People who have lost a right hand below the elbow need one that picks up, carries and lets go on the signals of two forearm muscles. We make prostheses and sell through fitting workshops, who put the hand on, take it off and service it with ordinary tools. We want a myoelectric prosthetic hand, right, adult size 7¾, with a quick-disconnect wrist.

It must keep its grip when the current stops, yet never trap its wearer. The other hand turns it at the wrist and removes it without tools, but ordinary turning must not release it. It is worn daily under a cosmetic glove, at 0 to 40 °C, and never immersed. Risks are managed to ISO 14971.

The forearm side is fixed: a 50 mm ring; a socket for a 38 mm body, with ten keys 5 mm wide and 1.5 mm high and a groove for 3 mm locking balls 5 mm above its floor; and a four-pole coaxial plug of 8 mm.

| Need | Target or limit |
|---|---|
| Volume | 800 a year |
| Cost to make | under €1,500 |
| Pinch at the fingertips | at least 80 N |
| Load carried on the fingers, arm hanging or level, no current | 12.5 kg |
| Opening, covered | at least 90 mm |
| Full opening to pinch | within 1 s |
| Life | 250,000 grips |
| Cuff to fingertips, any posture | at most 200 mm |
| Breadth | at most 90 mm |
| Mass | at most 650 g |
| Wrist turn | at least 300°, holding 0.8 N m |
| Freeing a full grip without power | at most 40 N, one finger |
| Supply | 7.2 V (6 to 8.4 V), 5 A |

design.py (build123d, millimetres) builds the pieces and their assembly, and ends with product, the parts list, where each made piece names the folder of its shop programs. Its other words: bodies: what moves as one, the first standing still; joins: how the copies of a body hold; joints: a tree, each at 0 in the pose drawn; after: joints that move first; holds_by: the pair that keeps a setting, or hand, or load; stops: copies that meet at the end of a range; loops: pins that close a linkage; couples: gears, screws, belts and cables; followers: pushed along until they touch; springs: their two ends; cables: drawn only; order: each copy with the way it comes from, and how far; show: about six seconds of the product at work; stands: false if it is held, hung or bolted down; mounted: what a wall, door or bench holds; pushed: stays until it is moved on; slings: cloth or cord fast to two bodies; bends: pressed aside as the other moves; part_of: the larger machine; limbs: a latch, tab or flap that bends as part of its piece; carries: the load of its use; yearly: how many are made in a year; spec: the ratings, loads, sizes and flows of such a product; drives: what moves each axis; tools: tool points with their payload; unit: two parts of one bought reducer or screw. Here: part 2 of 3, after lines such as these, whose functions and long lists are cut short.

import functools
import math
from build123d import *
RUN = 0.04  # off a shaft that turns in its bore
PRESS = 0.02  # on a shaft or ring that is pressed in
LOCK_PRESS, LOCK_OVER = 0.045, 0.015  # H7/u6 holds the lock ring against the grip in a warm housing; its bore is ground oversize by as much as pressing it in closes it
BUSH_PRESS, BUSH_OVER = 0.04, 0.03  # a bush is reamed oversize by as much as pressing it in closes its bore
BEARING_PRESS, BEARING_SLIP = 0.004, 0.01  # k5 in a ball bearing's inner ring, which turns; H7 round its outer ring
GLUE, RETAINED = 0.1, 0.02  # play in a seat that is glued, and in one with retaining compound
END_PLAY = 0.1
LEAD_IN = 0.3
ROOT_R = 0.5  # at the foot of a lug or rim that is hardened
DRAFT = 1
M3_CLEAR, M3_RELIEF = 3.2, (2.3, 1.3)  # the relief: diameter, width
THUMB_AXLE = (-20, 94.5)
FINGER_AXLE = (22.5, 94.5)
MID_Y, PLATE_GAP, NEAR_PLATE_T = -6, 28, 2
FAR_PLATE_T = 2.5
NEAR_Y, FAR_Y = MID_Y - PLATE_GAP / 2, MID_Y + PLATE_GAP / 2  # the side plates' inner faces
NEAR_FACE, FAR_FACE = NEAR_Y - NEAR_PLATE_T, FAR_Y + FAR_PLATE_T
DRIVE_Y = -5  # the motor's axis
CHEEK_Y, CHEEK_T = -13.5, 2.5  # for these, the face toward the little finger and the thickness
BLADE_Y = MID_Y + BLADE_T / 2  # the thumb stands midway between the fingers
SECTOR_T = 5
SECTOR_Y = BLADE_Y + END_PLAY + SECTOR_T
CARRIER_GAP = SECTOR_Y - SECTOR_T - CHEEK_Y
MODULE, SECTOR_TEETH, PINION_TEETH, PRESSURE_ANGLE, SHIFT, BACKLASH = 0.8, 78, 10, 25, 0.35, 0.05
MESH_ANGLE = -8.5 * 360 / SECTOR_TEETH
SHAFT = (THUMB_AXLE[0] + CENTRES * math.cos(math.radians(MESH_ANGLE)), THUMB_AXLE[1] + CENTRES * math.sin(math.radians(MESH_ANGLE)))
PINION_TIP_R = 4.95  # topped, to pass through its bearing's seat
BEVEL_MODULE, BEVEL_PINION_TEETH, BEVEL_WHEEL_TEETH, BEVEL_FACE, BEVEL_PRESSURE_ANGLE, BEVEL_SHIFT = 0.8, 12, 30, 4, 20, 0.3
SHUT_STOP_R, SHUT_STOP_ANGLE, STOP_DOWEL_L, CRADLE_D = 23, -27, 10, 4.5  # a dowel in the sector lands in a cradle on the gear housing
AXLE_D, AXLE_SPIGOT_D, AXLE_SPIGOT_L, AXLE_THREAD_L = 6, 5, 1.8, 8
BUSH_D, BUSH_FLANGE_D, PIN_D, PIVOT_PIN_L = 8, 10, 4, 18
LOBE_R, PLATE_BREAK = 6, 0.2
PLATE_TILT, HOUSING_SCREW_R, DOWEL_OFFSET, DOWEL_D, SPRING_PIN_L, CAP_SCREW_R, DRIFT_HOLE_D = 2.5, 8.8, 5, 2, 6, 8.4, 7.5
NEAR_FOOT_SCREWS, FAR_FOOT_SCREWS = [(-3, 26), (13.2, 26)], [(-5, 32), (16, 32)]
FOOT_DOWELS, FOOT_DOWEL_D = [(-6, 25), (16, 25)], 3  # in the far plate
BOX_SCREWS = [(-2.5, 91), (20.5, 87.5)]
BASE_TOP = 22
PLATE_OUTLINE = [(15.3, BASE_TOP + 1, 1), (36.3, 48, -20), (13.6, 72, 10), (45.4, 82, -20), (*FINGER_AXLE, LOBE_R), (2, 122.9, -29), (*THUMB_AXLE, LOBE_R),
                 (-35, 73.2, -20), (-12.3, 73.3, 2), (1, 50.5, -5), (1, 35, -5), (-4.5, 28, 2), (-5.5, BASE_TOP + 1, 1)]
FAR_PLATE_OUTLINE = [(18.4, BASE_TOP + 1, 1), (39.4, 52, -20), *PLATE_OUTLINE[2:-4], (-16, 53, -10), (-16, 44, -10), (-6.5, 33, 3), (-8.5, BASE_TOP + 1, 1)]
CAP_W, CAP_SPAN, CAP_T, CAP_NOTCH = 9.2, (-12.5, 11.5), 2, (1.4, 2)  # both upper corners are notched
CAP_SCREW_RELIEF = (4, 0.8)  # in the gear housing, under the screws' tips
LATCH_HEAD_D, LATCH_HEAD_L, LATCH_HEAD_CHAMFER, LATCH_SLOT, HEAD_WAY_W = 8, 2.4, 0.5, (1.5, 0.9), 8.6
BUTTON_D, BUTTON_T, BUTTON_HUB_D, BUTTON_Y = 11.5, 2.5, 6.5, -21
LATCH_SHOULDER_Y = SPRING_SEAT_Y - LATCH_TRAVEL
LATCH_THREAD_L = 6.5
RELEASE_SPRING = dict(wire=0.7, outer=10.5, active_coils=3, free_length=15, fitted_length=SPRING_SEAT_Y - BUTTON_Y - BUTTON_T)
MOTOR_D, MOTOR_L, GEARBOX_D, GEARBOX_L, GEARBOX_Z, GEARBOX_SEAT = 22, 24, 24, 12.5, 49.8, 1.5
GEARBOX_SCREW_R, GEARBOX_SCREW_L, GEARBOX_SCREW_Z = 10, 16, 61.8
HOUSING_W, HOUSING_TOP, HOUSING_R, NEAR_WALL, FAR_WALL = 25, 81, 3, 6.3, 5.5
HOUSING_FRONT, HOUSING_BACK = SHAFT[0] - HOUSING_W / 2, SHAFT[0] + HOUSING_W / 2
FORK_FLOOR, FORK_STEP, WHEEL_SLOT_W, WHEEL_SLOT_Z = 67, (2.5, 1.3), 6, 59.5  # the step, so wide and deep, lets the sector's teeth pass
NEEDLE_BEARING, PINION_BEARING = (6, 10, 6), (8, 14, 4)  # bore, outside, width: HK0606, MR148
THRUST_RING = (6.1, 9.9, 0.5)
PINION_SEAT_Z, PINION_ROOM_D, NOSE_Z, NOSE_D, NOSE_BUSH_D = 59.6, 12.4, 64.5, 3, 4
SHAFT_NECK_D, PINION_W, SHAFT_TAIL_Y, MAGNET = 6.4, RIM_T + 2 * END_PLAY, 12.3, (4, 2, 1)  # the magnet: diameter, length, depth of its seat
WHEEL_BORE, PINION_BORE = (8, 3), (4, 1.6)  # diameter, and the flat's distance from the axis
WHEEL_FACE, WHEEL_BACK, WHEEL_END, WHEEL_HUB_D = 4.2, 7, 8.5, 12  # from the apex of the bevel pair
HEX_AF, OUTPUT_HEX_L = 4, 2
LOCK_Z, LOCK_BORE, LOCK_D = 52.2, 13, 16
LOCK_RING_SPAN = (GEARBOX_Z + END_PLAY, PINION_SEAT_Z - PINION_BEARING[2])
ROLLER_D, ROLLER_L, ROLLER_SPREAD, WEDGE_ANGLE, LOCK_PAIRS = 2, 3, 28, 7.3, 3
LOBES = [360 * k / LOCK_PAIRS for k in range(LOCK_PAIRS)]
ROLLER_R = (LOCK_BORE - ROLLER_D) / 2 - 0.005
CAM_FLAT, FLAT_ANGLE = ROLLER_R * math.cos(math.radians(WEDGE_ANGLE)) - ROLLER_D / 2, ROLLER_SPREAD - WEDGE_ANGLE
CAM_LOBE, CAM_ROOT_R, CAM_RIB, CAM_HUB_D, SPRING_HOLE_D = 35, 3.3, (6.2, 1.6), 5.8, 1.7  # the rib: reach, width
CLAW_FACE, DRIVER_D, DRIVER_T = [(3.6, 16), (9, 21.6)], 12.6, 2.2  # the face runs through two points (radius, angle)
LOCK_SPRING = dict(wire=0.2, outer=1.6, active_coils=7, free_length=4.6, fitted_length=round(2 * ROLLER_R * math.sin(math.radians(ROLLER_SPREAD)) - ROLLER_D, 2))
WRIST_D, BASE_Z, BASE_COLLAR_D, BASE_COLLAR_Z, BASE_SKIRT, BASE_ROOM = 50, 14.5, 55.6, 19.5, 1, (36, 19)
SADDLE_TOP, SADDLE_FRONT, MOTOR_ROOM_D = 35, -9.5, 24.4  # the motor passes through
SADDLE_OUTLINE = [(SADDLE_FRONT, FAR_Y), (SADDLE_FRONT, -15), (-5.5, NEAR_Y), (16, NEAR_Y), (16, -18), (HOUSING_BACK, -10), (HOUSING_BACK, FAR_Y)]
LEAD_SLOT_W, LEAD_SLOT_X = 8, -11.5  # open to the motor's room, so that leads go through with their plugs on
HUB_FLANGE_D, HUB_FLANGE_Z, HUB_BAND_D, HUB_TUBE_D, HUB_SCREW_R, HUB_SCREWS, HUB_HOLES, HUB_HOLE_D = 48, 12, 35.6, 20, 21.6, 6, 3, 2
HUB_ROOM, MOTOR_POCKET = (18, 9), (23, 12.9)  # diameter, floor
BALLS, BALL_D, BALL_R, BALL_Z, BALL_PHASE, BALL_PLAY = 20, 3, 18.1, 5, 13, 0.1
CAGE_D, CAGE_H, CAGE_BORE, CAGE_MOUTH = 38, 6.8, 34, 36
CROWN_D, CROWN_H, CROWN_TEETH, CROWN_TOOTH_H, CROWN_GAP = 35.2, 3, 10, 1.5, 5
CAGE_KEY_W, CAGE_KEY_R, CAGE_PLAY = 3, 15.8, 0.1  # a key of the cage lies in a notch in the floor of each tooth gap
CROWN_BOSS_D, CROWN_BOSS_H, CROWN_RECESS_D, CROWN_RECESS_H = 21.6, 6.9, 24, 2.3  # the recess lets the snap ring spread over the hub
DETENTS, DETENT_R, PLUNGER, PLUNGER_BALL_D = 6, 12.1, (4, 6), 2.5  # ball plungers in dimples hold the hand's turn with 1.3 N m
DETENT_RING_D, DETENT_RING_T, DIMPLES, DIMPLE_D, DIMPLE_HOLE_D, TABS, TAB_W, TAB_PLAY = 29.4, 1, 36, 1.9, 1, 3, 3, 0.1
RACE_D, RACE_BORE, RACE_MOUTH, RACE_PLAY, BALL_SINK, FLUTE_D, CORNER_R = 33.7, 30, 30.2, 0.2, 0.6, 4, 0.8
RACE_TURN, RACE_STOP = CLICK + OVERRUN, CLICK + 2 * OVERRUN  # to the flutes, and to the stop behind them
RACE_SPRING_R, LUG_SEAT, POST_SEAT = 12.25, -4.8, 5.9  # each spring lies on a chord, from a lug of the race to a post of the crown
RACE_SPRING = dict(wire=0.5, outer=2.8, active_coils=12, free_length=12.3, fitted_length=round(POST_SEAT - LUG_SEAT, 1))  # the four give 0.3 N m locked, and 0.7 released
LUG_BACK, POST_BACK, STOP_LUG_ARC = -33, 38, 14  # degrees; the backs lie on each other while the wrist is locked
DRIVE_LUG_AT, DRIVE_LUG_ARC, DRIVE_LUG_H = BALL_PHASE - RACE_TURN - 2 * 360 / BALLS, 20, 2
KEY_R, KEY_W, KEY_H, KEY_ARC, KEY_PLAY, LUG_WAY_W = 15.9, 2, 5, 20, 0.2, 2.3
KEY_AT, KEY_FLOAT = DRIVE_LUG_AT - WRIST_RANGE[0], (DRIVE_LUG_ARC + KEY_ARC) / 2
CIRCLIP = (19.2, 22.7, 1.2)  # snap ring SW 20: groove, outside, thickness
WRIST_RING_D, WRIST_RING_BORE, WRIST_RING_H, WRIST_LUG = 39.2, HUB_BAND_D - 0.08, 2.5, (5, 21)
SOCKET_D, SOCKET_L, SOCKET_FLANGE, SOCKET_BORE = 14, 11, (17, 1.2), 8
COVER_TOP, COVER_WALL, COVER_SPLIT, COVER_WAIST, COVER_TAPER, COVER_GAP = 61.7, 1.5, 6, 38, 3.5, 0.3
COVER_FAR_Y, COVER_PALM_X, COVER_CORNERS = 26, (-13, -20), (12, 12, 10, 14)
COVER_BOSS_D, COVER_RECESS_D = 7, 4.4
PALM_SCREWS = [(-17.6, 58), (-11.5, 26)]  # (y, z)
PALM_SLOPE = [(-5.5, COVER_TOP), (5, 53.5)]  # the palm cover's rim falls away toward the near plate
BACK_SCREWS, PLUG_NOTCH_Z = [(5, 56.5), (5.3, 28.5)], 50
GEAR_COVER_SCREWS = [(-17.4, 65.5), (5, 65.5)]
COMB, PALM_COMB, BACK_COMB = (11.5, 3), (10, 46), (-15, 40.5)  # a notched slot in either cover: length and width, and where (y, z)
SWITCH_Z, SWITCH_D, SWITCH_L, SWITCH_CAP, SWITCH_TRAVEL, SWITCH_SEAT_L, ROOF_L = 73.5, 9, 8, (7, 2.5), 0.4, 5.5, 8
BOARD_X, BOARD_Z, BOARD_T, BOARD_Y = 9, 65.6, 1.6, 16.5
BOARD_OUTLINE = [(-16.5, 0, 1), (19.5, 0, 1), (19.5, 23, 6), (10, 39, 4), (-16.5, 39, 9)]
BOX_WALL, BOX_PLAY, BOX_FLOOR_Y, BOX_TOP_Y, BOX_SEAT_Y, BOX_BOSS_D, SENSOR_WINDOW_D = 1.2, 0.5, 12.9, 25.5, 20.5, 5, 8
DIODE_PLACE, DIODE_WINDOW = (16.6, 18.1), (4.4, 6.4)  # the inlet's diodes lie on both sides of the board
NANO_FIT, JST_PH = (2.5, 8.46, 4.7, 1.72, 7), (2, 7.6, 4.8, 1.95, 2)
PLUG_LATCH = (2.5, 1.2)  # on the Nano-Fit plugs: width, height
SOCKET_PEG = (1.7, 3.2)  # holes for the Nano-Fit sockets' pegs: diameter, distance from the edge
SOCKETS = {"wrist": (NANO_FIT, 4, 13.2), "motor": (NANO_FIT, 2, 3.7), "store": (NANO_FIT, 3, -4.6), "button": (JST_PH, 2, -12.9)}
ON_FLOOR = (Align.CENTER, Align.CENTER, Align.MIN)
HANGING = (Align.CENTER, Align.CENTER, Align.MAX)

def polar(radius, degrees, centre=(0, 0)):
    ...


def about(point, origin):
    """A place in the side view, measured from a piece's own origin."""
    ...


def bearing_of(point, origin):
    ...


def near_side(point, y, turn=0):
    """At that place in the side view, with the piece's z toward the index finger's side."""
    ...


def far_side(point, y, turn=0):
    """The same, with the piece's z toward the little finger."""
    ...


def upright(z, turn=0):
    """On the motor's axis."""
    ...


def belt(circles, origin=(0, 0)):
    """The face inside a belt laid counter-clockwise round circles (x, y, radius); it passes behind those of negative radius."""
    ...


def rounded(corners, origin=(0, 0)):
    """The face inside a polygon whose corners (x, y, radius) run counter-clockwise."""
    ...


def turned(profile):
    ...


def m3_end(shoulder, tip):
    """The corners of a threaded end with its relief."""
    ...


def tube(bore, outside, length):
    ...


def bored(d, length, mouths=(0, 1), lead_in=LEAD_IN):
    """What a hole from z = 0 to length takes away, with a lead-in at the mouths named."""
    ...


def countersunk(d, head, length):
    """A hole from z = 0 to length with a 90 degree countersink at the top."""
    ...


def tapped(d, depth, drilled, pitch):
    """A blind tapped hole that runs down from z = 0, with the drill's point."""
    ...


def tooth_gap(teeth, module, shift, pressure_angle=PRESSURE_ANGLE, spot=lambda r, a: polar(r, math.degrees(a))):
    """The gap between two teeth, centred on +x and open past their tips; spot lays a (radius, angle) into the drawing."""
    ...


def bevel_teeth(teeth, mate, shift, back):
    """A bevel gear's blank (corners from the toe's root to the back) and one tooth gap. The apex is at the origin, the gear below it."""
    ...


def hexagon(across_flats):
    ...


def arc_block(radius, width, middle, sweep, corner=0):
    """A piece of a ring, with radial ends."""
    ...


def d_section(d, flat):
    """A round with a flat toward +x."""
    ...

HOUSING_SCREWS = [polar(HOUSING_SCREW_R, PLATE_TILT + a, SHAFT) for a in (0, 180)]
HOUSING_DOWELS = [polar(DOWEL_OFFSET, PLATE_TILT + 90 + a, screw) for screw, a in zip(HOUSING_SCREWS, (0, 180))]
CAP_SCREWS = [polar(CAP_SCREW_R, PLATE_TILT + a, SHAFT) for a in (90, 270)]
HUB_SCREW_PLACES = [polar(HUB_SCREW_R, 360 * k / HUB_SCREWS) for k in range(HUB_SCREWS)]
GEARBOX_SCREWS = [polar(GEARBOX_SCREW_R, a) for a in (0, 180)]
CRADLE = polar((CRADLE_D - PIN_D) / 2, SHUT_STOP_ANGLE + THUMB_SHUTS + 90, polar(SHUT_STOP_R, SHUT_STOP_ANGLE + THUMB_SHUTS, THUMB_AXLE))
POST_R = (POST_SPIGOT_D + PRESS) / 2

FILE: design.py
STOP_POST_PROFILE = [(0, -SECTOR_T + 1), (POST_R, -SECTOR_T + 1, LEAD_IN), (POST_R, 0), (PIN_D / 2, 0), (PIN_D / 2, CARRIER_GAP), (POST_R, CARRIER_GAP), (POST_R, CARRIER_GAP + CHEEK_T, LEAD_IN), (0, CARRIER_GAP + CHEEK_T)]


def make_stop_post():
    """Sets the cheek's distance from the sector; the latched blade lies against it."""
    with BuildPart() as part:
        add(turned(STOP_POST_PROFILE))
    return part.part


LATCH_SHANK_L = BLADE_Y - LATCH_SHOULDER_Y
RELEASE_PIN = [(0, -LATCH_HEAD_L), ((LATCH_HEAD_D - RUN) / 2, -LATCH_HEAD_L, 0.2), ((LATCH_HEAD_D - RUN) / 2, 0, LATCH_HEAD_CHAMFER), ((PIN_D - RUN) / 2, 0), ((PIN_D - RUN) / 2, LATCH_SHANK_L),
               *m3_end(LATCH_SHANK_L, LATCH_SHANK_L + LATCH_THREAD_L)]


def make_release_pin():
    """Its head lies on the blade and blocks the pawl's tail. Under a pinch of 95 N the tail presses on it with 60 N at most, and the button takes 30 N."""
    with BuildPart() as part:
        add(turned(RELEASE_PIN))
        with Locations((0, 0, -LATCH_HEAD_L)):
            Box(LATCH_HEAD_D, *LATCH_SLOT, align=ON_FLOOR, mode=Mode.SUBTRACT)
    return part.part


BUTTON_L = LATCH_SHOULDER_Y - BUTTON_Y
RELEASE_BUTTON = [(1.5, 0), (BUTTON_D / 2, 0, LEAD_IN), (BUTTON_D / 2, BUTTON_T), (BUTTON_HUB_D / 2, BUTTON_T), (BUTTON_HUB_D / 2, BUTTON_L, LEAD_IN), (1.5, BUTTON_L)]


def make_release_button():
    with BuildPart() as part:
        add(turned(RELEASE_BUTTON))
    return part.part


def coil(wire, outer, fitted_length, **_):
    with BuildPart() as part:
        Cylinder(outer / 2, fitted_length, align=ON_FLOOR)
        Hole(outer / 2 - wire)
    return part.part


def make_release_spring():
    return coil(**RELEASE_SPRING)


# ================================================================ chassis
def plate_holes(near):
    """Place, diameter and kind of each hole in a side plate, measured from the cross shaft."""
    holes = [(p, AXLE_SPIGOT_D, "reamed") for p in (THUMB_AXLE, FINGER_AXLE)] + [(p, DOWEL_D, "reamed") for p in HOUSING_DOWELS]
    holes += [(p, 4.2, "cut") for p in HOUSING_SCREWS] + [(p, M3_CLEAR, "cut") for p in (NEAR_FOOT_SCREWS if near else FAR_FOOT_SCREWS)]
    if near:
        holes += [(SHAFT, DRIFT_HOLE_D, "cut"), *((p, 2, "tapped") for p in CAP_SCREWS)]
    else:
        holes += [(SHAFT, NEEDLE_BEARING[1] + 0.3, "cut"), *((p, 2, "tapped") for p in BOX_SCREWS), *((p, FOOT_DOWEL_D, "reamed") for p in FOOT_DOWELS)]
    return [(about(p, SHAFT), d, kind) for p, d, kind in holes]


def side_plate(near):
    with BuildPart() as part:
        extrude(belt(PLATE_OUTLINE if near else FAR_PLATE_OUTLINE, SHAFT), NEAR_PLATE_T if near else FAR_PLATE_T)
        chamfer(part.edges().group_by(Axis.Z)[0] + part.edges().group_by(Axis.Z)[-1], PLATE_BREAK)
        for place, d, _ in plate_holes(near):
            with Locations(place):
                Hole(d / 2)
    return part.part


def make_near_plate():
    return side_plate(True)


def make_far_plate():
    return side_plate(False)


def cap_outline():
    side, (low, high), (notch_x, notch_z) = CAP_W / 2, CAP_SPAN, CAP_NOTCH
    half = [(side, low, 1.5), (side, high - notch_z, 0.8), (side - notch_x, high - notch_z, 0.5), (side - notch_x, high, 0.8)]
    return rounded(half + [(-x, z, r) for x, z, r in half[::-1]])


M2_HEAD_D = 3.8  # ISO 14581


def make_bearing_cap():
    """Shuts the hole through which the cross shaft is driven out."""
    with BuildPart() as part:
        extrude(cap_outline(), CAP_T)
        with Locations((0, CAP_SCREW_R), (0, -CAP_SCREW_R)):
            add(countersunk(2.2, M2_HEAD_D, CAP_T), mode=Mode.SUBTRACT)
    return part.part


AXLE_R, SPIGOT_R = (AXLE_D - RUN) / 2, (AXLE_SPIGOT_D - RUN / 2) / 2
AXLE = [(0, -AXLE_SPIGOT_L), (SPIGOT_R, -AXLE_SPIGOT_L, 0.2), (SPIGOT_R, 0), (AXLE_R, 0), (AXLE_R, PLATE_GAP), (SPIGOT_R, PLATE_GAP), (SPIGOT_R, PLATE_GAP + AXLE_SPIGOT_L, 0.2), (0, PLATE_GAP + AXLE_SPIGOT_L)]
AXLE_TAPPED = (4, AXLE_THREAD_L + 1.2, AXLE_THREAD_L + 3, 0.7)


def make_axle():
    with BuildPart() as part:
        add(turned(AXLE))
        with Locations(Pos(0, 0, PLATE_GAP + AXLE_SPIGOT_L), Pos(0, 0, -AXLE_SPIGOT_L) * Rot(180, 0, 0)):
            add(tapped(*AXLE_TAPPED), mode=Mode.SUBTRACT)
    return part.part


# ================================================================ drive
HOUSING_ORIGIN, DRIVE_AXIS = (SHAFT[0], GEARBOX_Z), (0, DRIVE_Y - MID_Y)
M2_TAPPED = (2, 4.4, 5.4, 0.4)
NEEDLE_SEAT_D, PINION_SEAT_D = NEEDLE_BEARING[1] - PRESS, PINION_BEARING[1] + BEARING_SLIP  # R6 for a drawn cup in light alloy; the ball bearing slips in, between its shoulder and the lock ring
# Up the motor's axis, from the housing's underside: diameter, and the height at which it ends.
DRIVE_BORES = [(GEARBOX_D + RUN, GEARBOX_Z), (LOCK_D, LOCK_RING_SPAN[1]), (PINION_SEAT_D, PINION_SEAT_Z), (PINION_ROOM_D, NOSE_Z)]
# The covers' screws: which face (-1 front, 1 back), y and z.
HOUSING_COVER_HOLES = [(face, y - MID_Y, z - GEARBOX_Z) for face, (y, z) in [(-1, PALM_SCREWS[0]), (1, BACK_SCREWS[0]), *((1, p) for p in GEAR_COVER_SCREWS)]]


def housing_outline():
    x, top = HOUSING_W / 2, HOUSING_TOP - GEARBOX_Z
    return rounded([(-x, -GEARBOX_SEAT, 0), (x, -GEARBOX_SEAT, 0), (x, top, HOUSING_R), (-x, top, HOUSING_R)])


def make_gear_housing():
    """A fork between the side plates: the cross shaft runs in its walls, the bevel pinion on both sides of its teeth in its floor, and the gearbox hangs under it."""
    floor, near_wall, fork = FORK_FLOOR - GEARBOX_Z, NEAR_WALL - PLATE_GAP / 2, PLATE_GAP - NEAR_WALL - FAR_WALL
    with BuildPart() as part:
        extrude(Plane.XZ * housing_outline(), PLATE_GAP / 2, both=True)
        for width, across, z in ((HOUSING_W, fork, floor), (FORK_STEP[0], fork, floor - FORK_STEP[1]), (HOUSING_W, WHEEL_SLOT_W, WHEEL_SLOT_Z - GEARBOX_Z)):
            with Locations((-HOUSING_W / 2, near_wall, z)):
                Box(width, across, HOUSING_TOP, align=Align.MIN, mode=Mode.SUBTRACT)
        for place, y, wall in ((far_side, -PLATE_GAP / 2, NEAR_WALL), (near_side, PLATE_GAP / 2, FAR_WALL)):
            with Locations(place(about(SHAFT, HOUSING_ORIGIN), y)):
                add(bored(NEEDLE_SEAT_D, wall, (0,)), mode=Mode.SUBTRACT)
            for points, d, depth in ((HOUSING_SCREWS, 4, wall), (HOUSING_DOWELS, DOWEL_D, wall + 1.5)):
                with Locations(*(place(about(p, HOUSING_ORIGIN), y) for p in points)):
                    Cylinder(d / 2, depth, align=ON_FLOOR, mode=Mode.SUBTRACT)
        with Locations(near_side(about(CRADLE, HOUSING_ORIGIN), PLATE_GAP / 2)):
            Cylinder(CRADLE_D / 2, FAR_WALL, align=ON_FLOOR, mode=Mode.SUBTRACT)
        with Locations(*(far_side(about(p, HOUSING_ORIGIN), -PLATE_GAP / 2) for p in CAP_SCREWS)):
            Cylinder(CAP_SCREW_RELIEF[0] / 2, CAP_SCREW_RELIEF[1], align=ON_FLOOR, mode=Mode.SUBTRACT)
        for (d, top), mouth, lead_in in zip(DRIVE_BORES, (GEARBOX_Z - GEARBOX_SEAT, *(z for _, z in DRIVE_BORES)), (0.1, LEAD_IN, LEAD_IN, 0.1)):
            with Locations((*DRIVE_AXIS, mouth - GEARBOX_Z)):
                add(bored(d, top - mouth, (0,), lead_in), mode=Mode.SUBTRACT)
        with Locations((*DRIVE_AXIS, NOSE_Z - GEARBOX_Z)):
            add(bored(NOSE_BUSH_D, FORK_FLOOR - NOSE_Z, (1,), 0.2), mode=Mode.SUBTRACT)
        with Locations(*((x, DRIVE_AXIS[1], floor) for x, _ in GEARBOX_SCREWS)):
            CounterBoreHole(1.1, 2, FORK_FLOOR - GEARBOX_SCREW_Z, floor)
        for face, y, z in HOUSING_COVER_HOLES:
            with Locations(Pos(face * HOUSING_W / 2, y, z) * Rot(0, face * 90, 0)):
                add(tapped(*M2_TAPPED), mode=Mode.SUBTRACT)
    return part.part


# Along the cross shaft, from the apex of the bevel pair toward the index finger's side.
SHAFT_ENDS = (DRIVE_Y - SHAFT_TAIL_Y, DRIVE_Y - NEAR_Y - 0.2)
PINION_FROM, WHEEL_SEAT_FROM = DRIVE_Y - SECTOR_Y - END_PLAY, WHEEL_FACE - 0.6
FAR_RING_Y = SECTOR_Y + 2 * END_PLAY
SHAFT_TURN, WHEEL_SEAT_D = MESH_ANGLE + 180, WHEEL_BORE[0] - RUN / 2


def cross_shaft_profile(stock=0):
    """stock: what is left a side for grinding."""
    journal, seat, neck, (low, high), pocket = NEEDLE_BEARING[0] / 2 + stock, WHEEL_SEAT_D / 2 + stock, SHAFT_NECK_D / 2, SHAFT_ENDS, (MAGNET[0] + GLUE) / 2
    return [(0, low + MAGNET[2]), (pocket, low + MAGNET[2]), (pocket, low), (journal, low, LEAD_IN + stock), (journal, PINION_FROM), (PINION_TIP_R, PINION_FROM, LEAD_IN), (PINION_TIP_R, PINION_FROM + PINION_W, LEAD_IN),
            (neck, PINION_FROM + PINION_W), (neck, WHEEL_SEAT_FROM), (seat, WHEEL_SEAT_FROM), (seat, WHEEL_END, 0.5 + stock), (journal, WHEEL_END), (journal, high, LEAD_IN + stock), (0, high)]


def make_cross_shaft():
    """Its journals run in needle bearings. The flat clocks and drives the bevel wheel, and the magnet in its tail tells the board its angle."""
    with BuildPart() as part:
        add(turned(cross_shaft_profile()))
        with BuildSketch(Plane.XY.offset(PINION_FROM)):
            with PolarLocations(0, PINION_TEETH, 180 / PINION_TEETH):
                add(tooth_gap(PINION_TEETH, MODULE, SHIFT))
        extrude(amount=PINION_W, mode=Mode.SUBTRACT)
        with Locations((WHEEL_BORE[1] + RUN, 0, WHEEL_FACE)):
            Box(WHEEL_SEAT_D, WHEEL_SEAT_D, WHEEL_END - WHEEL_FACE, align=(Align.MIN, Align.CENTER, Align.MIN), mode=Mode.SUBTRACT)
    return part.part


def make_thrust_ring():
    with BuildPart() as part:
        Cylinder(THRUST_RING[1] / 2, THRUST_RING[2], align=ON_FLOOR)
        Hole(THRUST_RING[0] / 2)
    return part.part


NOSE_BUSH = [((NOSE_D + BUSH_OVER) / 2, 0, 0.15), ((NOSE_BUSH_D + BUSH_PRESS) / 2, 0, 0.15), ((NOSE_BUSH_D + BUSH_PRESS) / 2, FORK_FLOOR - NOSE_Z), ((NOSE_D + BUSH_OVER) / 2, FORK_FLOOR - NOSE_Z)]


def make_nose_bush():
    """The bevel pinion's second bearing, above its teeth. Only its press fit holds it, and its thin wall closes so far that it is reamed again in the housing."""
    with BuildPart() as part:
        add(turned(NOSE_BUSH))
    return part.part


LOCK_H = LOCK_RING_SPAN[1] - LOCK_RING_SPAN[0]


def lock_ring_profile(stock=0):
    inner, outer = (LOCK_BORE + LOCK_OVER) / 2 - stock, (LOCK_D + LOCK_PRESS) / 2 + stock
    return [(inner, 0, 0.5 + stock), (outer, 0, 0.1 + stock), (outer, LOCK_H, LEAD_IN + stock), (inner, LOCK_H, 0.1 + stock)]


def make_lock_ring():
    """The rollers wedge against it when the grip tries to turn the motor. Its lead-in gathers them, and it makes the lock a cartridge."""
    with BuildPart() as part:
        add(turned(lock_ring_profile()))
    return part.part


def cam_outline(stock=0):
    """Each lobe has a wedge flat for either roller, and between them a rib that holds their spring; the driver's claws lie between the lobes. stock: what is left on the flats for grinding."""
    reach, width = CAM_RIB
    corner = polar((CAM_FLAT + stock) / math.cos(math.radians(CAM_LOBE - FLAT_ANGLE)), CAM_LOBE)
    foot = (CAM_FLAT + stock) / math.cos(math.radians(FLAT_ANGLE)) - width / 2 * math.tan(math.radians(FLAT_ANGLE))
    half = [(reach, width / 2, 0.3), (foot, width / 2, 0.8), (*corner, 0), (*polar(CAM_ROOT_R, CAM_LOBE + 3), 0.8)]
    lobe = [(x, -y, r) for x, y, r in half[::-1]] + half
    return rounded([(*polar(math.hypot(x, y), bearing_of((x, y), (0, 0)) + turn), r) for turn in LOBES for x, y, r in lobe])


CAM_Z, SPRING_R = LOCK_Z + END_PLAY, ROLLER_R * math.cos(math.radians(ROLLER_SPREAD))
CAM_H, STEM_TOP, NOSE_TOP = LOCK_RING_SPAN[1] - CAM_Z, NOSE_Z - 0.4 - CAM_Z, FORK_FLOOR - CAM_Z
STEM_D, STEM_FLAT = PINION_BORE[0] - RETAINED, PINION_BORE[1] - RETAINED


def cam_stem(stock=0):
    stem, nose = STEM_D / 2 + stock, (NOSE_D + BUSH_OVER - RUN) / 2 + stock
    return [(CAM_HUB_D / 2, ROLLER_L), (CAM_HUB_D / 2, CAM_H), (stem, CAM_H), (stem, STEM_TOP, 0.2 + stock), (nose, STEM_TOP), (nose, NOSE_TOP, LEAD_IN + stock), (0, NOSE_TOP)]


def make_lock_cam():
    """Its stem slips into the bevel pinion and drives it by a flat, and runs with its nose in the housing. The wedge flats are ground to the stem, within 0.005."""
    with BuildPart() as part:
        extrude(cam_outline(), ROLLER_L)
        add(turned([(0, ROLLER_L), *cam_stem()]))
        with Locations((STEM_FLAT, 0, CAM_H)):
            Box(STEM_D, STEM_D, STEM_TOP, align=(Align.MIN, Align.CENTER, Align.MIN), mode=Mode.SUBTRACT)
        with Locations((0, 0, ROLLER_L / 2)), PolarLocations(SPRING_R, LOCK_PAIRS, LOBES[0]):
            Cylinder(SPRING_HOLE_D / 2, 2 * ROLLER_R, rotation=(90, 0, 0), mode=Mode.SUBTRACT)
    return part.part


CLAWS = [turn + 180 / LOCK_PAIRS for turn in LOBES]
CLAW_CORNERS = [*(polar(r, -a) for r, a in CLAW_FACE[::-1]), *(polar(r, a) for r, a in CLAW_FACE)]


def claws():
    with BuildSketch() as sketch:
        with PolarLocations(0, LOCK_PAIRS, CLAWS[0]):
            Polygon(*CLAW_CORNERS[::-1], align=None)
        Circle(DRIVER_D / 2, mode=Mode.INTERSECT)
    return sketch.sketch


def make_lock_driver():
    """Turned by the gearbox: after 2.5 degrees each claw knocks a roller out of its wedge, and after 7 it meets the cam."""
    with BuildPart() as part:
        Cylinder(DRIVER_D / 2, DRIVER_T, align=HANGING)
        extrude(claws(), ROLLER_L)
        chamfer(part.edges().group_by(Axis.Z)[-1], LEAD_IN)
        extrude(hexagon(HEX_AF), -DRIVER_T, mode=Mode.SUBTRACT)
        with Locations((0, 0, -DRIVER_T)):
            Cone(HEX_AF / 2 + 0.4, 0, HEX_AF / 2 + 0.4, align=ON_FLOOR, mode=Mode.SUBTRACT)
    return part.part


def make_lock_spring():
    return coil(**LOCK_SPRING)


# ================================================================ wrist
POCKET_R = (BALL_D + BALL_PLAY) / 2
RACE_R, FLUTE_R = BALL_R - POCKET_R, BALL_R - POCKET_R - BALL_SINK + FLUTE_D / 2
HUB_UNDERSIDE = CROWN_BOSS_H + END_PLAY
DETENT_PLACES = [polar(DETENT_R, 360 * k / DETENTS) for k in range(DETENTS)]
DETENT_Z = CROWN_BOSS_H - DIMPLE_D / 2 + PLUNGER_BALL_D / math.sqrt(2)
DETENT_LIFT = CROWN_BOSS_H + PLUNGER_BALL_D / 2 - DETENT_Z
HUB_HOLE_PLACES = [polar(HUB_SCREW_R, 90 + 360 * k / HUB_HOLES) for k in range(HUB_HOLES)]
GROOVE = (CROWN_RECESS_H - CIRCLIP[2] - 0.1, CROWN_RECESS_H)
TUBE_R, HUB_FLANGE_R = (HUB_TUBE_D - RUN) / 2, (HUB_FLANGE_D - RUN) / 2
WRIST_HUB = [(SOCKET_FLANGE[0] / 2, 0), (TUBE_R, 0, LEAD_IN), (TUBE_R, GROOVE[0]), (CIRCLIP[0] / 2, GROOVE[0]), (CIRCLIP[0] / 2, GROOVE[1]), (TUBE_R, GROOVE[1]), (TUBE_R, HUB_UNDERSIDE),
             (HUB_BAND_D / 2, HUB_UNDERSIDE, 0.1), (HUB_BAND_D / 2, HUB_FLANGE_Z), (HUB_FLANGE_R, HUB_FLANGE_Z, LEAD_IN), (HUB_FLANGE_R, BASE_Z, LEAD_IN),
             (HUB_ROOM[0] / 2, BASE_Z, LEAD_IN), (HUB_ROOM[0] / 2, HUB_ROOM[1]), (SOCKET_D / 2, HUB_ROOM[1]), (SOCKET_D / 2, SOCKET_FLANGE[1]), (SOCKET_FLANGE[0] / 2, SOCKET_FLANGE[1])]
POST_TOP, RACE_TOP = CROWN_BOSS_H - DETENT_RING_T, CROWN_BOSS_H - END_PLAY / 2
DRIVE_LUG_TOP, KEY_Z = RACE_TOP + DRIVE_LUG_H, RACE_TOP + END_PLAY / 2
LUG_WAY, LUG_WAY_TOP, KEY_POCKET_TOP = (2 * KEY_R - LUG_WAY_W, 2 * KEY_R + LUG_WAY_W), HUB_UNDERSIDE + DRIVE_LUG_H, HUB_UNDERSIDE + KEY_H


def key_pocket():
    return arc_block(KEY_R, KEY_W + KEY_PLAY, KEY_AT, KEY_ARC + 2 * KEY_FLOAT, CORNER_R)

def make_wrist_hub():
    """It turns in the crown. The race's drive lug runs in the groove in its underside, and the ends of the deeper pocket push the stop key."""
    with BuildPart() as part:
        add(turned(WRIST_HUB))
        with Locations((0, 0, HUB_UNDERSIDE)):
            add(tube(*LUG_WAY, DRIVE_LUG_H), mode=Mode.SUBTRACT)
        extrude(Pos(0, 0, LUG_WAY_TOP) * key_pocket(), KEY_POCKET_TOP - LUG_WAY_TOP, dir=(0, 0, 1), mode=Mode.SUBTRACT)
        with Locations(upright(MOTOR_POCKET[1])):
            Cylinder(MOTOR_POCKET[0] / 2, BASE_Z, align=ON_FLOOR, mode=Mode.SUBTRACT)
        with Locations(*(Pos(*p, BASE_Z) * Rot(180, 0, 0) for p in HUB_SCREW_PLACES)):
            add(countersunk(2.2, M2_HEAD_D, BASE_Z - HUB_FLANGE_Z), mode=Mode.SUBTRACT)
        with Locations(*HUB_HOLE_PLACES):
            Hole(HUB_HOLE_D / 2)
        with Locations(*DETENT_PLACES):
            Hole(PLUNGER[0] / 2)
    return part.part


def key_outline():
    return Pos(-KEY_R, 0) * arc_block(KEY_R, KEY_W, 0, KEY_ARC, CORNER_R - KEY_PLAY / 2)


def make_stop_key():
    """It fits either way up; its chamfers pass the root of the drive lug."""
    with BuildPart() as part:
        extrude(key_outline(), KEY_H, dir=(0, 0, 1))
        chamfer(part.edges().group_by(Axis.Z)[0] + part.edges().group_by(Axis.Z)[-1], ROOT_R)
    return part.part


def radial_flank(angle):
    return [polar(r, angle) for r in (8, RACE_BORE)]


def seat_flank(cell, seat):
    return [polar(seat, cell + 90, p) for p in radial_flank(cell)]


# Each half of the ring between boss and race holds a stop lug with its post, and then two springs with theirs.
SPRING_ARC = POST_BACK - LUG_BACK
STOP_CELLS = [DRIVE_LUG_AT - STOP_LUG_ARC / 2 + half for half in (0, 180)]
SPRING_CELLS = [start + 180 - k * SPRING_ARC - LUG_BACK for start in STOP_CELLS for k in (2, 1)]
LUG_FLANKS = [*((radial_flank(a), radial_flank(a + STOP_LUG_ARC)) for a in STOP_CELLS), *((radial_flank(a + LUG_BACK), seat_flank(a, LUG_SEAT)) for a in SPRING_CELLS)]
POST_FLANKS = [*((radial_flank(a + STOP_LUG_ARC + RACE_STOP), radial_flank(a + 180 - 2 * SPRING_ARC)) for a in STOP_CELLS), *((seat_flank(a, POST_SEAT), radial_flank(a + POST_BACK)) for a in SPRING_CELLS)]
POSTS_D, LUG_TIP_R, LUG_TOP = RACE_BORE - RACE_PLAY, CROWN_BOSS_D / 2 + RACE_PLAY, POST_TOP - END_PLAY
RACE_SPRING_Z = (CROWN_H + POST_TOP) / 2


def flank_corners(sketch, root_r):
    """The root of every flank, and the tip of each that is a stop."""
    return [v for flank in sketch.edges().filter_by(GeomType.LINE) for v in flank.vertices() if abs(Vector(v).length - root_r) < 0.01 or Vector(v).cross(flank.tangent_at()).length < 0.01]


def race_bore():
    """The room inside the race, between its lugs."""
    with BuildSketch() as sketch:
        Circle(RACE_BORE / 2)
        for first, second in LUG_FLANKS:
            Polygon(*first, *second[::-1], align=None, mode=Mode.SUBTRACT)
        Circle(LUG_TIP_R)
        fillet(flank_corners(sketch, RACE_BORE / 2), CORNER_R)
    return sketch.sketch


def race_profile(top=RACE_TOP):
    return [(LUG_TIP_R, CROWN_H), (RACE_D / 2, CROWN_H), (RACE_D / 2, top), (RACE_MOUTH / 2, top), (RACE_MOUTH / 2, LUG_TOP), (LUG_TIP_R, LUG_TOP)]


def make_ball_race():
    """Its groove holds the balls out, where they lock in the forearm's coupling. Turned against its springs, its flutes let them sink flush with the cage.
    The drive lug stands over a stop lug; a twist of 10 N m against the stop bends it with 90 MPa."""
    with BuildPart() as part:
        add(turned(race_profile()))
        extrude(Pos(0, 0, RACE_TOP) * arc_block((RACE_D + RACE_MOUTH) / 4, (RACE_D - RACE_MOUTH) / 2, DRIVE_LUG_AT, DRIVE_LUG_ARC), DRIVE_LUG_H, dir=(0, 0, 1))
        fillet(part.edges().filter_by(GeomType.LINE).filter_by(Plane.XY).filter_by_position(Axis.Z, RACE_TOP - 0.01, RACE_TOP + 0.01), ROOT_R)
        extrude(race_bore(), RACE_TOP, dir=(0, 0, 1), mode=Mode.SUBTRACT)
        with Locations((0, 0, BALL_Z)):
            Torus(BALL_R, POCKET_R, mode=Mode.SUBTRACT)
        with PolarLocations(FLUTE_R, BALLS, BALL_PHASE - RACE_TURN):
            Hole(FLUTE_D / 2)
    return part.part


def make_race_spring():
    return coil(**RACE_SPRING)


def crown_rim(play):
    """The crown's notched outline, so far inside the cage's bore and keys."""
    with BuildSketch() as sketch:
        Circle(CROWN_D / 2 - play)
        with PolarLocations(CAGE_KEY_R - play, CROWN_TEETH):
            Rectangle(CAGE_KEY_W, CAGE_KEY_W + 2 * play, align=(Align.MIN, Align.CENTER), mode=Mode.SUBTRACT)
        fillet(sketch.edges().filter_by(GeomType.LINE).vertices(), CORNER_R)
    return sketch.sketch


CAGE_KEY_SPAN = (CROWN_TOOTH_H + END_PLAY, CROWN_H - END_PLAY)
BALL_CAGE = [(CROWN_D / 2, 0, LEAD_IN), (CAGE_D / 2, 0, 0.5), (CAGE_D / 2, CAGE_H), (CAGE_MOUTH / 2, CAGE_H), (CAGE_MOUTH / 2, BALL_Z + 0.2), (CAGE_BORE / 2, BALL_Z + 0.2),
             (CAGE_BORE / 2, CAGE_KEY_SPAN[1]), (CAGE_KEY_R, CAGE_KEY_SPAN[1]), (CAGE_KEY_R, CAGE_KEY_SPAN[0]), (CROWN_D / 2, CAGE_KEY_SPAN[0])]


def ball_pocket():
    """Open to the rim, and long enough for its ball to sink."""
    with BuildPart() as part:
        with BuildSketch():
            with Locations((-BALL_SINK / 2, 0)):
                SlotCenterToCenter(BALL_SINK, 2 * POCKET_R)
        extrude(amount=CAGE_H)
        with Locations((0, 0), (-BALL_SINK, 0)):
            Sphere(POCKET_R)
        with Locations((-BALL_SINK / 2, 0)):
            Cylinder(POCKET_R, BALL_SINK, rotation=(0, 90, 0))
    return part.part


def make_ball_cage():
    """The pockets are narrower at the outside than the balls. Its keys clock it to the crown, alike in each of ten ways, and lie under the race; its shoulder rests on the crown."""
    with BuildPart() as part:
        add(turned(BALL_CAGE))
        extrude(crown_rim(0), CROWN_H, dir=(0, 0, 1), mode=Mode.SUBTRACT)
        with Locations((0, 0, BALL_Z)), PolarLocations(BALL_R, BALLS, BALL_PHASE):
            add(ball_pocket(), mode=Mode.SUBTRACT)
    return part.part


CROWN_R = (CROWN_D - CAGE_PLAY) / 2
CROWN = [(CROWN_RECESS_D / 2, 0), (CROWN_R, 0), (CROWN_R, CROWN_H, 0.2), (POSTS_D / 2, CROWN_H), (POSTS_D / 2, POST_TOP, LEAD_IN), (CROWN_BOSS_D / 2, POST_TOP), (CROWN_BOSS_D / 2, CROWN_BOSS_H, 0.2),
         (HUB_TUBE_D / 2, CROWN_BOSS_H, 0.2), (HUB_TUBE_D / 2, CROWN_RECESS_H), (CROWN_RECESS_D / 2, CROWN_RECESS_H)]


def crown_posts():
    """The boss, with the posts that centre the race."""
    with BuildSketch() as sketch:
        for first, second in POST_FLANKS:
            Polygon(*first, *second[::-1], align=None)
        Circle(POSTS_D / 2, mode=Mode.INTERSECT)
        Circle(CROWN_BOSS_D / 2)
        fillet(flank_corners(sketch, CROWN_BOSS_D / 2), CORNER_R)
    return sketch.sketch


def make_crown():
    """Its teeth key into the forearm's coupling, and the hand turns in it. Its posts seat the race's springs, and end the race's turn both ways."""
    with BuildPart() as part:
        add(turned(CROWN))
        with BuildSketch(Plane.XY.offset(CROWN_H)):
            Circle(CROWN_R)
            add(crown_posts(), mode=Mode.SUBTRACT)
        extrude(amount=POST_TOP - CROWN_H, mode=Mode.SUBTRACT)
        with BuildSketch(Plane.XY.offset(POST_TOP)):
            with PolarLocations(CROWN_BOSS_D / 2, TABS):
                Rectangle(TAB_W, TAB_W + TAB_PLAY)
        extrude(amount=DETENT_RING_T, mode=Mode.SUBTRACT)
        with BuildSketch():
            with PolarLocations(HUB_TUBE_D / 2, CROWN_TEETH):
                Rectangle((CAGE_D - HUB_TUBE_D) / 2, CROWN_GAP, align=(Align.MIN, Align.CENTER))
        extrude(amount=CROWN_TOOTH_H, mode=Mode.SUBTRACT)
        extrude(crown_rim(CAGE_PLAY / 2), CROWN_BOSS_H, dir=(0, 0, 1), mode=Mode.INTERSECT)
    return part.part


def detent_ring_bore():
    with BuildSketch() as sketch:
        Circle((CROWN_BOSS_D + RACE_PLAY) / 2)
        with PolarLocations(CROWN_BOSS_D / 2, TABS):
            Rectangle(TAB_W, TAB_W, mode=Mode.SUBTRACT)
        Circle(HUB_TUBE_D / 2 + RACE_PLAY)
    return sketch.sketch


def make_detent_ring():
    """It lies on the crown's posts with its tabs in the boss's slots, and shuts the springs and the race in."""
    with BuildPart() as part:
        with BuildSketch():
            Circle(DETENT_RING_D / 2)
            add(detent_ring_bore(), mode=Mode.SUBTRACT)
        extrude(amount=DETENT_RING_T)
        with PolarLocations(DETENT_R, DIMPLES):
            add(countersunk(DIMPLE_HOLE_D, DIMPLE_D, DETENT_RING_T), mode=Mode.SUBTRACT)
    return part.part


def wrist_ring_outline():
    with BuildSketch() as sketch:
        Circle(WRIST_RING_D / 2)
        with PolarLocations(0, HUB_SCREWS // 2, 180 / HUB_SCREWS):
            Rectangle(WRIST_LUG[1], WRIST_LUG[0], align=(Align.MIN, Align.CENTER))
    return sketch.sketch


def make_wrist_ring():
    """It rides in the mouth of the forearm's coupling, whose rim its lugs bear on."""
    with BuildPart() as part:
        extrude(wrist_ring_outline(), WRIST_RING_H)
        Hole(WRIST_RING_BORE / 2)
    return part.part


BASE_TAPPED = (2, 6.3, 7.6, 0.4)
BASE = [(0, BASE_ROOM[1]), (BASE_ROOM[0] / 2, BASE_ROOM[1]), (BASE_ROOM[0] / 2, BASE_Z), (HUB_FLANGE_D / 2, BASE_Z), (HUB_FLANGE_D / 2, BASE_Z - BASE_SKIRT, 0.2), (WRIST_D / 2, BASE_Z - BASE_SKIRT, 0.2),
        (WRIST_D / 2, BASE_COLLAR_Z), (BASE_COLLAR_D / 2, BASE_COLLAR_Z, LEAD_IN), (BASE_COLLAR_D / 2, BASE_TOP, LEAD_IN), (0, BASE_TOP)]
# Tapped holes in the saddle: where, which way in, size and depth.
SADDLE_HOLES = [*(((x, NEAR_Y, z), (0, 1, 0), 3, 5.5) for x, z in NEAR_FOOT_SCREWS), *(((x, FAR_Y, z), (0, -1, 0), 3, 10) for x, z in FAR_FOOT_SCREWS),
                ((SADDLE_FRONT, *PALM_SCREWS[1]), (1, 0, 0), 2, 4.4), ((HOUSING_BACK, *BACK_SCREWS[1]), (-1, 0, 0), 2, 4.4)]
FOOT_DOWEL_DEPTH = SPRING_PIN_L - FAR_PLATE_T + 0.5


def lead_slot():
    with BuildSketch() as sketch:
        with Locations(((LEAD_SLOT_X + SHAFT[0]) / 2, DRIVE_Y)):
            SlotCenterToCenter(SHAFT[0] - LEAD_SLOT_X, LEAD_SLOT_W)
    return sketch.sketch


def make_base():
    """The wrist's base plate; the side plates stand on it, either side of its saddle."""
    with BuildPart() as part:
        add(turned(BASE))
        with BuildSketch(Plane.XY.offset(BASE_TOP)):
            Polygon(*SADDLE_OUTLINE, align=None)
            with Locations((0, DRIVE_Y)):
                Rectangle(WRIST_D, LEAD_SLOT_W, mode=Mode.SUBTRACT)
        extrude(amount=SADDLE_TOP - BASE_TOP)
        with Locations(upright(BASE_Z)):
            add(bored(MOTOR_ROOM_D, SADDLE_TOP - BASE_Z, (1,)), mode=Mode.SUBTRACT)
        extrude(lead_slot(), BASE_TOP, mode=Mode.SUBTRACT)
        with Locations(*(Pos(*p, BASE_Z) * Rot(180, 0, 0) for p in HUB_SCREW_PLACES)):
            add(tapped(*BASE_TAPPED), mode=Mode.SUBTRACT)
        for place, way, d, depth in SADDLE_HOLES:
            with Locations(Plane(place, z_dir=-Vector(way))):
                add(tapped(d, depth, depth + 1, {2: 0.4, 3: 0.5}[d]), mode=Mode.SUBTRACT)
        with Locations(*(far_side(p, FAR_Y) for p in FOOT_DOWELS)):
            add(tapped(FOOT_DOWEL_D, FOOT_DOWEL_DEPTH, FOOT_DOWEL_DEPTH + 0.5, 0.2), mode=Mode.SUBTRACT)
    return part.part


# ================================================================ covers
def cover_body(side, inset=0):
    """The palm's (side -1) or the back's (side 1) half of the cup round the drive; with inset, the room inside it."""
    def section(z, far):
        near, far = NEAR_FACE + inset, far - inset
        ends = [x + inset for x in COVER_PALM_X] if side < 0 else [HOUSING_BACK + COVER_WALL - inset] * 2
        lean = [abs(x - COVER_SPLIT) * math.tan(math.radians(DRAFT)) for x in ends]
        radii = COVER_CORNERS[:2] if side < 0 else COVER_CORNERS[2:]
        corners = [(COVER_SPLIT, near, 0), (ends[0], near + lean[0], radii[0] - inset), (ends[1], far - lean[1], radii[1] - inset), (COVER_SPLIT, far, 0)]
        return Pos(0, 0, z) * rounded(corners[::side]).outer_wire()

    return Solid.make_loft([section(BASE_TOP, COVER_FAR_Y - COVER_TAPER), section(COVER_WAIST, COVER_FAR_Y), section(COVER_TOP, COVER_FAR_Y)], ruled=True)


def plate_room():
    """Where the near plate shows through the covers."""
    with BuildPart() as part:
        with BuildSketch(Plane.XZ.offset(-NEAR_Y - COVER_GAP)):
            add(belt([(x, z, r + COVER_GAP) for x, z, r in PLATE_OUTLINE]))
            with Locations((COVER_SPLIT - 1, BASE_TOP)):
                Rectangle(23.6, 4)
            Polygon(*PALM_SLOPE, (PALM_SLOPE[1][0], COVER_TOP + 1), (PALM_SLOPE[0][0], COVER_TOP + 1), align=None)
        extrude(amount=2 * NEAR_PLATE_T)
    return part.part


def cone_along_x(x, y, z, d, length):
    """A drafted pin that is d across at x and widens along length."""
    return Solid.make_cone(d / 2, d / 2 + abs(length) * math.tan(math.radians(DRAFT)), abs(length), Plane((x, y, z), z_dir=(length, 0, 0)))


PALM_SEATS = [(HOUSING_FRONT, *PALM_SCREWS[0]), (SADDLE_FRONT, *PALM_SCREWS[1])]


def palm_cover_bosses():
    return [cone_along_x(*seat, COVER_BOSS_D, -15) for seat in PALM_SEATS]


def comb(side, place):
    """The notched slot through the palm's (side -1) or the back's (side 1) cover."""
    length, width = COMB
    with BuildPart() as part:
        with BuildSketch(Plane.YZ.offset(COVER_SPLIT)):
            with Locations(place):
                RectangleRounded(width, length, 0.5)
                with GridLocations(0, length / 3, 1, 2):
                    with Locations((side * width / 2, 0)):
                        Circle(1.2, mode=Mode.SUBTRACT)
        extrude(amount=side * WRIST_D)
    return part.part


def palm_cover_openings():
    return [comb(-1, PALM_COMB), *(cone_along_x(x - COVER_WALL, y, z, COVER_RECESS_D, -15) for x, y, z in PALM_SEATS), *(cone_along_x(x, y, z, 2.2, -2) for x, y, z in PALM_SEATS)]


def make_palm_cover():
    with BuildPart() as part:
        add(cover_body(-1))
        add(cover_body(-1, COVER_WALL).cut(*palm_cover_bosses()), mode=Mode.SUBTRACT)
        add([*palm_cover_openings(), plate_room()], mode=Mode.SUBTRACT)
    return part.part


def back_cover_notches():
    """For the near plate, the gear housing's corner, and the far plate with the plugs."""
    with BuildPart() as part:
        for y, z, long, wide in ((NEAR_FACE, BASE_TOP, PLATE_OUTLINE[0][0] + 1 + COVER_GAP - COVER_SPLIT, 6), (NEAR_FACE, GEARBOX_Z - GEARBOX_SEAT - COVER_GAP, HOUSING_W, COVER_CORNERS[2] + 1),
                                 (FAR_Y - COVER_GAP, PLUG_NOTCH_Z, HOUSING_W, COVER_FAR_Y)):
            with Locations((COVER_SPLIT, y, z)):
                Box(long, wide, COVER_TOP - z, align=Align.MIN)
    return part.part


def make_back_cover():
    with BuildPart() as part:
        add(cover_body(1))
        add([cover_body(1, COVER_WALL), back_cover_notches(), comb(1, BACK_COMB), *(cone_along_x(HOUSING_BACK, y, z, 2.2, 2) for y, z in BACK_SCREWS)], mode=Mode.SUBTRACT)
    return part.part


GEAR_COVER_SIZE = (PLATE_GAP - 2 * COVER_GAP, HOUSING_TOP + COVER_WALL - COVER_TOP)
SWITCH_PLACE = (0, SWITCH_Z - COVER_TOP - COVER_GAP)


def make_gear_cover():
    """Keeps grease in and the shell out of the bevel gears, and holds the function button. Its x runs along the hand's y, its z toward the back."""
    width, height = GEAR_COVER_SIZE
    roof_from = NEAR_Y + NEAR_WALL + WHEEL_SLOT_W + COVER_GAP - MID_Y
    with BuildPart() as part:
        with BuildSketch():
            RectangleRounded(width, height, 1, align=(Align.CENTER, Align.MIN))
        extrude(amount=COVER_WALL)
        with BuildSketch():
            with Locations((roof_from, height)):
                Rectangle(width / 2 - 1 - roof_from, COVER_WALL, align=(Align.MIN, Align.MAX))
        extrude(amount=-ROOF_L, taper=DRAFT)
        with Locations((*SWITCH_PLACE, COVER_WALL)):
            Cone(SWITCH_D / 2 + COVER_WALL, SWITCH_D / 2 + COVER_WALL - 0.15, SWITCH_SEAT_L, align=ON_FLOOR)
            Cone((SWITCH_D + GLUE) / 2, (SWITCH_D + GLUE) / 2 + 0.1, SWITCH_SEAT_L, align=ON_FLOOR, mode=Mode.SUBTRACT)
        with BuildSketch(Plane.XY.offset(COVER_WALL)):
            with Locations(SWITCH_PLACE):
                Rectangle(SWITCH_D, 2, align=(Align.MIN, Align.CENTER))
        extrude(amount=SWITCH_SEAT_L, taper=-DRAFT, mode=Mode.SUBTRACT)
        with Locations(*((y - MID_Y, z - COVER_TOP - COVER_GAP) for y, z in GEAR_COVER_SCREWS)):
            Hole(1.1)
    return part.part


# The board and its box are drawn from the board's lower edge, with x toward the palm, y up the hand and z toward the little finger.
BOARD_HOLES = [(BOARD_X - x, z - BOARD_Z) for x, z in BOX_SCREWS]
SENSOR_PLACE = (BOARD_X - SHAFT[0], SHAFT[1] - BOARD_Z)
BOARD_W, BOARD_MIDDLE = BOARD_OUTLINE[1][0] - BOARD_OUTLINE[0][0], (BOARD_OUTLINE[1][0] + BOARD_OUTLINE[0][0]) / 2


def board_outline(grow=0):
    return Face(rounded(BOARD_OUTLINE).outer_wire().offset_2d(grow)) if grow else rounded(BOARD_OUTLINE)


def make_board():
    with BuildPart() as part:
        extrude(board_outline(), BOARD_T)
        with Locations(*BOARD_HOLES):
            Hole(1.1)
        with Locations(*[(x + side * kind[0] * (ways - 1) / 2, SOCKET_PEG[1]) for kind, ways, x in SOCKETS.values() if kind == NANO_FIT for side in (-1, 1)]):
            Hole(SOCKET_PEG[0] / 2)
    return part.part


def box_body(grow, rim, floor):
    """A drafted block between two heights, grown round the board by so much at the rim."""
    with BuildPart() as part:
        extrude(Pos(0, 0, rim) * board_outline(grow), abs(floor - rim), dir=(0, 0, floor - rim), taper=DRAFT)
    return part.part


def box_room(floor):
    """The room in the tray or the lid, rounded at its floor."""
    with BuildPart() as part:
        add(box_body(BOX_PLAY, BOARD_T, floor))
        fillet(part.edges().filter_by_position(Axis.Z, floor - 0.01, floor + 0.01), BOX_WALL / 3)
    return part.part


def post(place, d, top, root):
    """A drafted post that is d across at its top."""
    return Solid.make_cone(d / 2, d / 2 + abs(top - root) * math.tan(math.radians(DRAFT)), abs(top - root), Plane((*place, top), z_dir=(0, 0, root - top)))


def make_board_tray():
    floor, foot = BOX_FLOOR_Y - BOARD_Y, FAR_FACE - BOARD_Y
    with BuildPart() as part:
        add(box_body(BOX_PLAY + BOX_WALL, BOARD_T, floor))
        add(box_room(floor + BOX_WALL), mode=Mode.SUBTRACT)
        for place in BOARD_HOLES:
            add([post(place, BOX_BOSS_D, 0, floor + BOX_WALL), post(place, BOX_BOSS_D, foot, floor)])
        with Locations((BOARD_MIDDLE, 0, floor + BOX_WALL)):
            Box(BOARD_W - 6, BOX_WALL, -floor - BOX_WALL, align=ON_FLOOR)  # bears the board under the sockets
        with Locations(SENSOR_PLACE):
            Hole(SENSOR_WINDOW_D / 2)
        with BuildSketch(Plane.XY.offset(floor)):
            with Locations(DIODE_PLACE):
                RectangleRounded(*DIODE_WINDOW, 0.8)
        extrude(amount=BOX_WALL, mode=Mode.SUBTRACT)
        with Locations(*BOARD_HOLES):
            Hole(1.1)
    return part.part


def lid_window():
    """The sockets' mouths, in the lid's lower wall."""
    with BuildPart() as part:
        with BuildSketch(Plane.XZ):
            with Locations((BOARD_MIDDLE, BOARD_T)):
                Trapezoid(BOARD_W - 0.2, NANO_FIT[2] + PLUG_LATCH[1] + 0.2, 88, align=(Align.CENTER, Align.MIN))
        extrude(amount=3)
    return part.part


def make_board_lid():
    top, seat = BOX_TOP_Y - BOARD_Y, BOX_SEAT_Y - BOARD_Y
    with BuildPart() as part:
        add(box_body(BOX_PLAY + BOX_WALL, BOARD_T, top))
        add([box_room(top - BOX_WALL), lid_window()], mode=Mode.SUBTRACT)
        for place in BOARD_HOLES:
            add([post(place, BOX_BOSS_D - 0.4, BOARD_T, seat - BOX_WALL), post(place, COVER_RECESS_D + 2, seat - BOX_WALL, top - BOX_WALL)])
            add(post(place, COVER_RECESS_D - 0.2, seat, top), mode=Mode.SUBTRACT)
        with Locations(*BOARD_HOLES):
            Hole(1.1)
    return part.part


# ================================================================ bought parts
def six_lobe(across):
    with BuildSketch() as sketch:
        Circle(across / 2)
        with PolarLocations(0.54 * across, 6):
            Circle(0.18 * across, mode=Mode.SUBTRACT)
    return sketch.sketch


def shank(d, length):
    return turned([(0, -length), (d / 2, -length, 0.12 * d), (d / 2, 0), (0, 0)])


def button_screw(d, length):
    """Its dome stands on a narrow, flat rim."""
    head_d, head_h, dome_d, rim_h = 1.9 * d, 0.55 * d, 1.6 * d, 0.13 * d
    with BuildPart() as part:
        with BuildSketch(Plane.XZ):
            with BuildLine():
                Polyline((0.52 * d, head_h), (0, head_h), (0, 0), (head_d / 2, 0), (head_d / 2, rim_h), (dome_d / 2, rim_h))
                RadiusArc((dome_d / 2, rim_h), (0.52 * d, head_h), -0.6 * d)
            make_face()
        revolve(axis=Axis.Z)
        add(shank(d, length))
        extrude(Pos(0, 0, head_h) * six_lobe(0.95 * d), -0.35 * d, mode=Mode.SUBTRACT)
    return part.part


def countersunk_screw(length):
    with BuildPart() as part:
        add([shank(2, length), turned([(0, 0), (0, 1 - M2_HEAD_D / 2), (1, 1 - M2_HEAD_D / 2), (M2_HEAD_D / 2, 0)])])
        extrude(six_lobe(1.75), -0.6, mode=Mode.SUBTRACT)
    return part.part


def cap_screw(length):
    with BuildPart() as part:
        add([shank(2, length), turned([(0, 0), (1.9, 0), (1.9, 2, 0.15), (0, 2)])])
        extrude(Pos(0, 0, 2) * hexagon(1.5), -1.1, mode=Mode.SUBTRACT)
    return part.part


def make_nut():
    with BuildPart() as part:
        extrude(hexagon(5.5), 2.4)
        Hole(1.5)
    return part.part


def dowel(d, length):
    return turned([(0, 0), (d / 2, 0, d / 10), (d / 2, length, d / 10), (0, length)])


def inner_ring(bore, outside, width):
    return tube(bore, bore + 0.32 * (outside - bore), width)


def outer_ring(bore, outside, width):
    inside, r = (bore + 0.32 * (outside - bore)) / 2 + 0.05, outside / 2
    shield = [(r - 0.7, width), (r - 0.7, width - 0.3), (inside, width - 0.3), (inside, 0.3), (r - 0.7, 0.3), (r - 0.7, 0)]
    return turned([(r, 0, 0.15), (r, width, 0.15), *shield])


def make_needle_bearing():
    bore, outside, width = NEEDLE_BEARING
    return turned([(bore / 2 + 0.015, 0, 0.2), (outside / 2, 0, 0.4), (outside / 2, width, 0.4), (bore / 2 + 0.015, width, 0.2)])


def o_ring(bore, cord, *_):
    return Solid.make_torus((bore + cord) / 2, cord / 2)


def make_bevel_wheel():
    blank, gap = bevel_teeth(BEVEL_WHEEL_TEETH, BEVEL_PINION_TEETH, -BEVEL_SHIFT, WHEEL_BACK)
    mouth = WHEEL_BORE[0] / 2 + LEAD_IN
    with BuildPart() as part:
        add(turned([(0, -WHEEL_FACE), (blank[0][0] - 0.3, -WHEEL_FACE), *blank[1:], (WHEEL_HUB_D / 2, -WHEEL_BACK), (WHEEL_HUB_D / 2, -WHEEL_END, LEAD_IN), (0, -WHEEL_END)]))
        with PolarLocations(0, BEVEL_WHEEL_TEETH, 180 / BEVEL_WHEEL_TEETH):
            add(gap, mode=Mode.SUBTRACT)
        extrude(Rot(0, 0, -SHAFT_TURN) * d_section(WHEEL_BORE[0], WHEEL_BORE[1] + 1.5 * RUN), -WHEEL_END, mode=Mode.SUBTRACT)
        with Locations((0, 0, -WHEEL_FACE)):
            Cone(mouth - 2 * LEAD_IN, mouth, 2 * LEAD_IN, align=HANGING, mode=Mode.SUBTRACT)
    return part.part
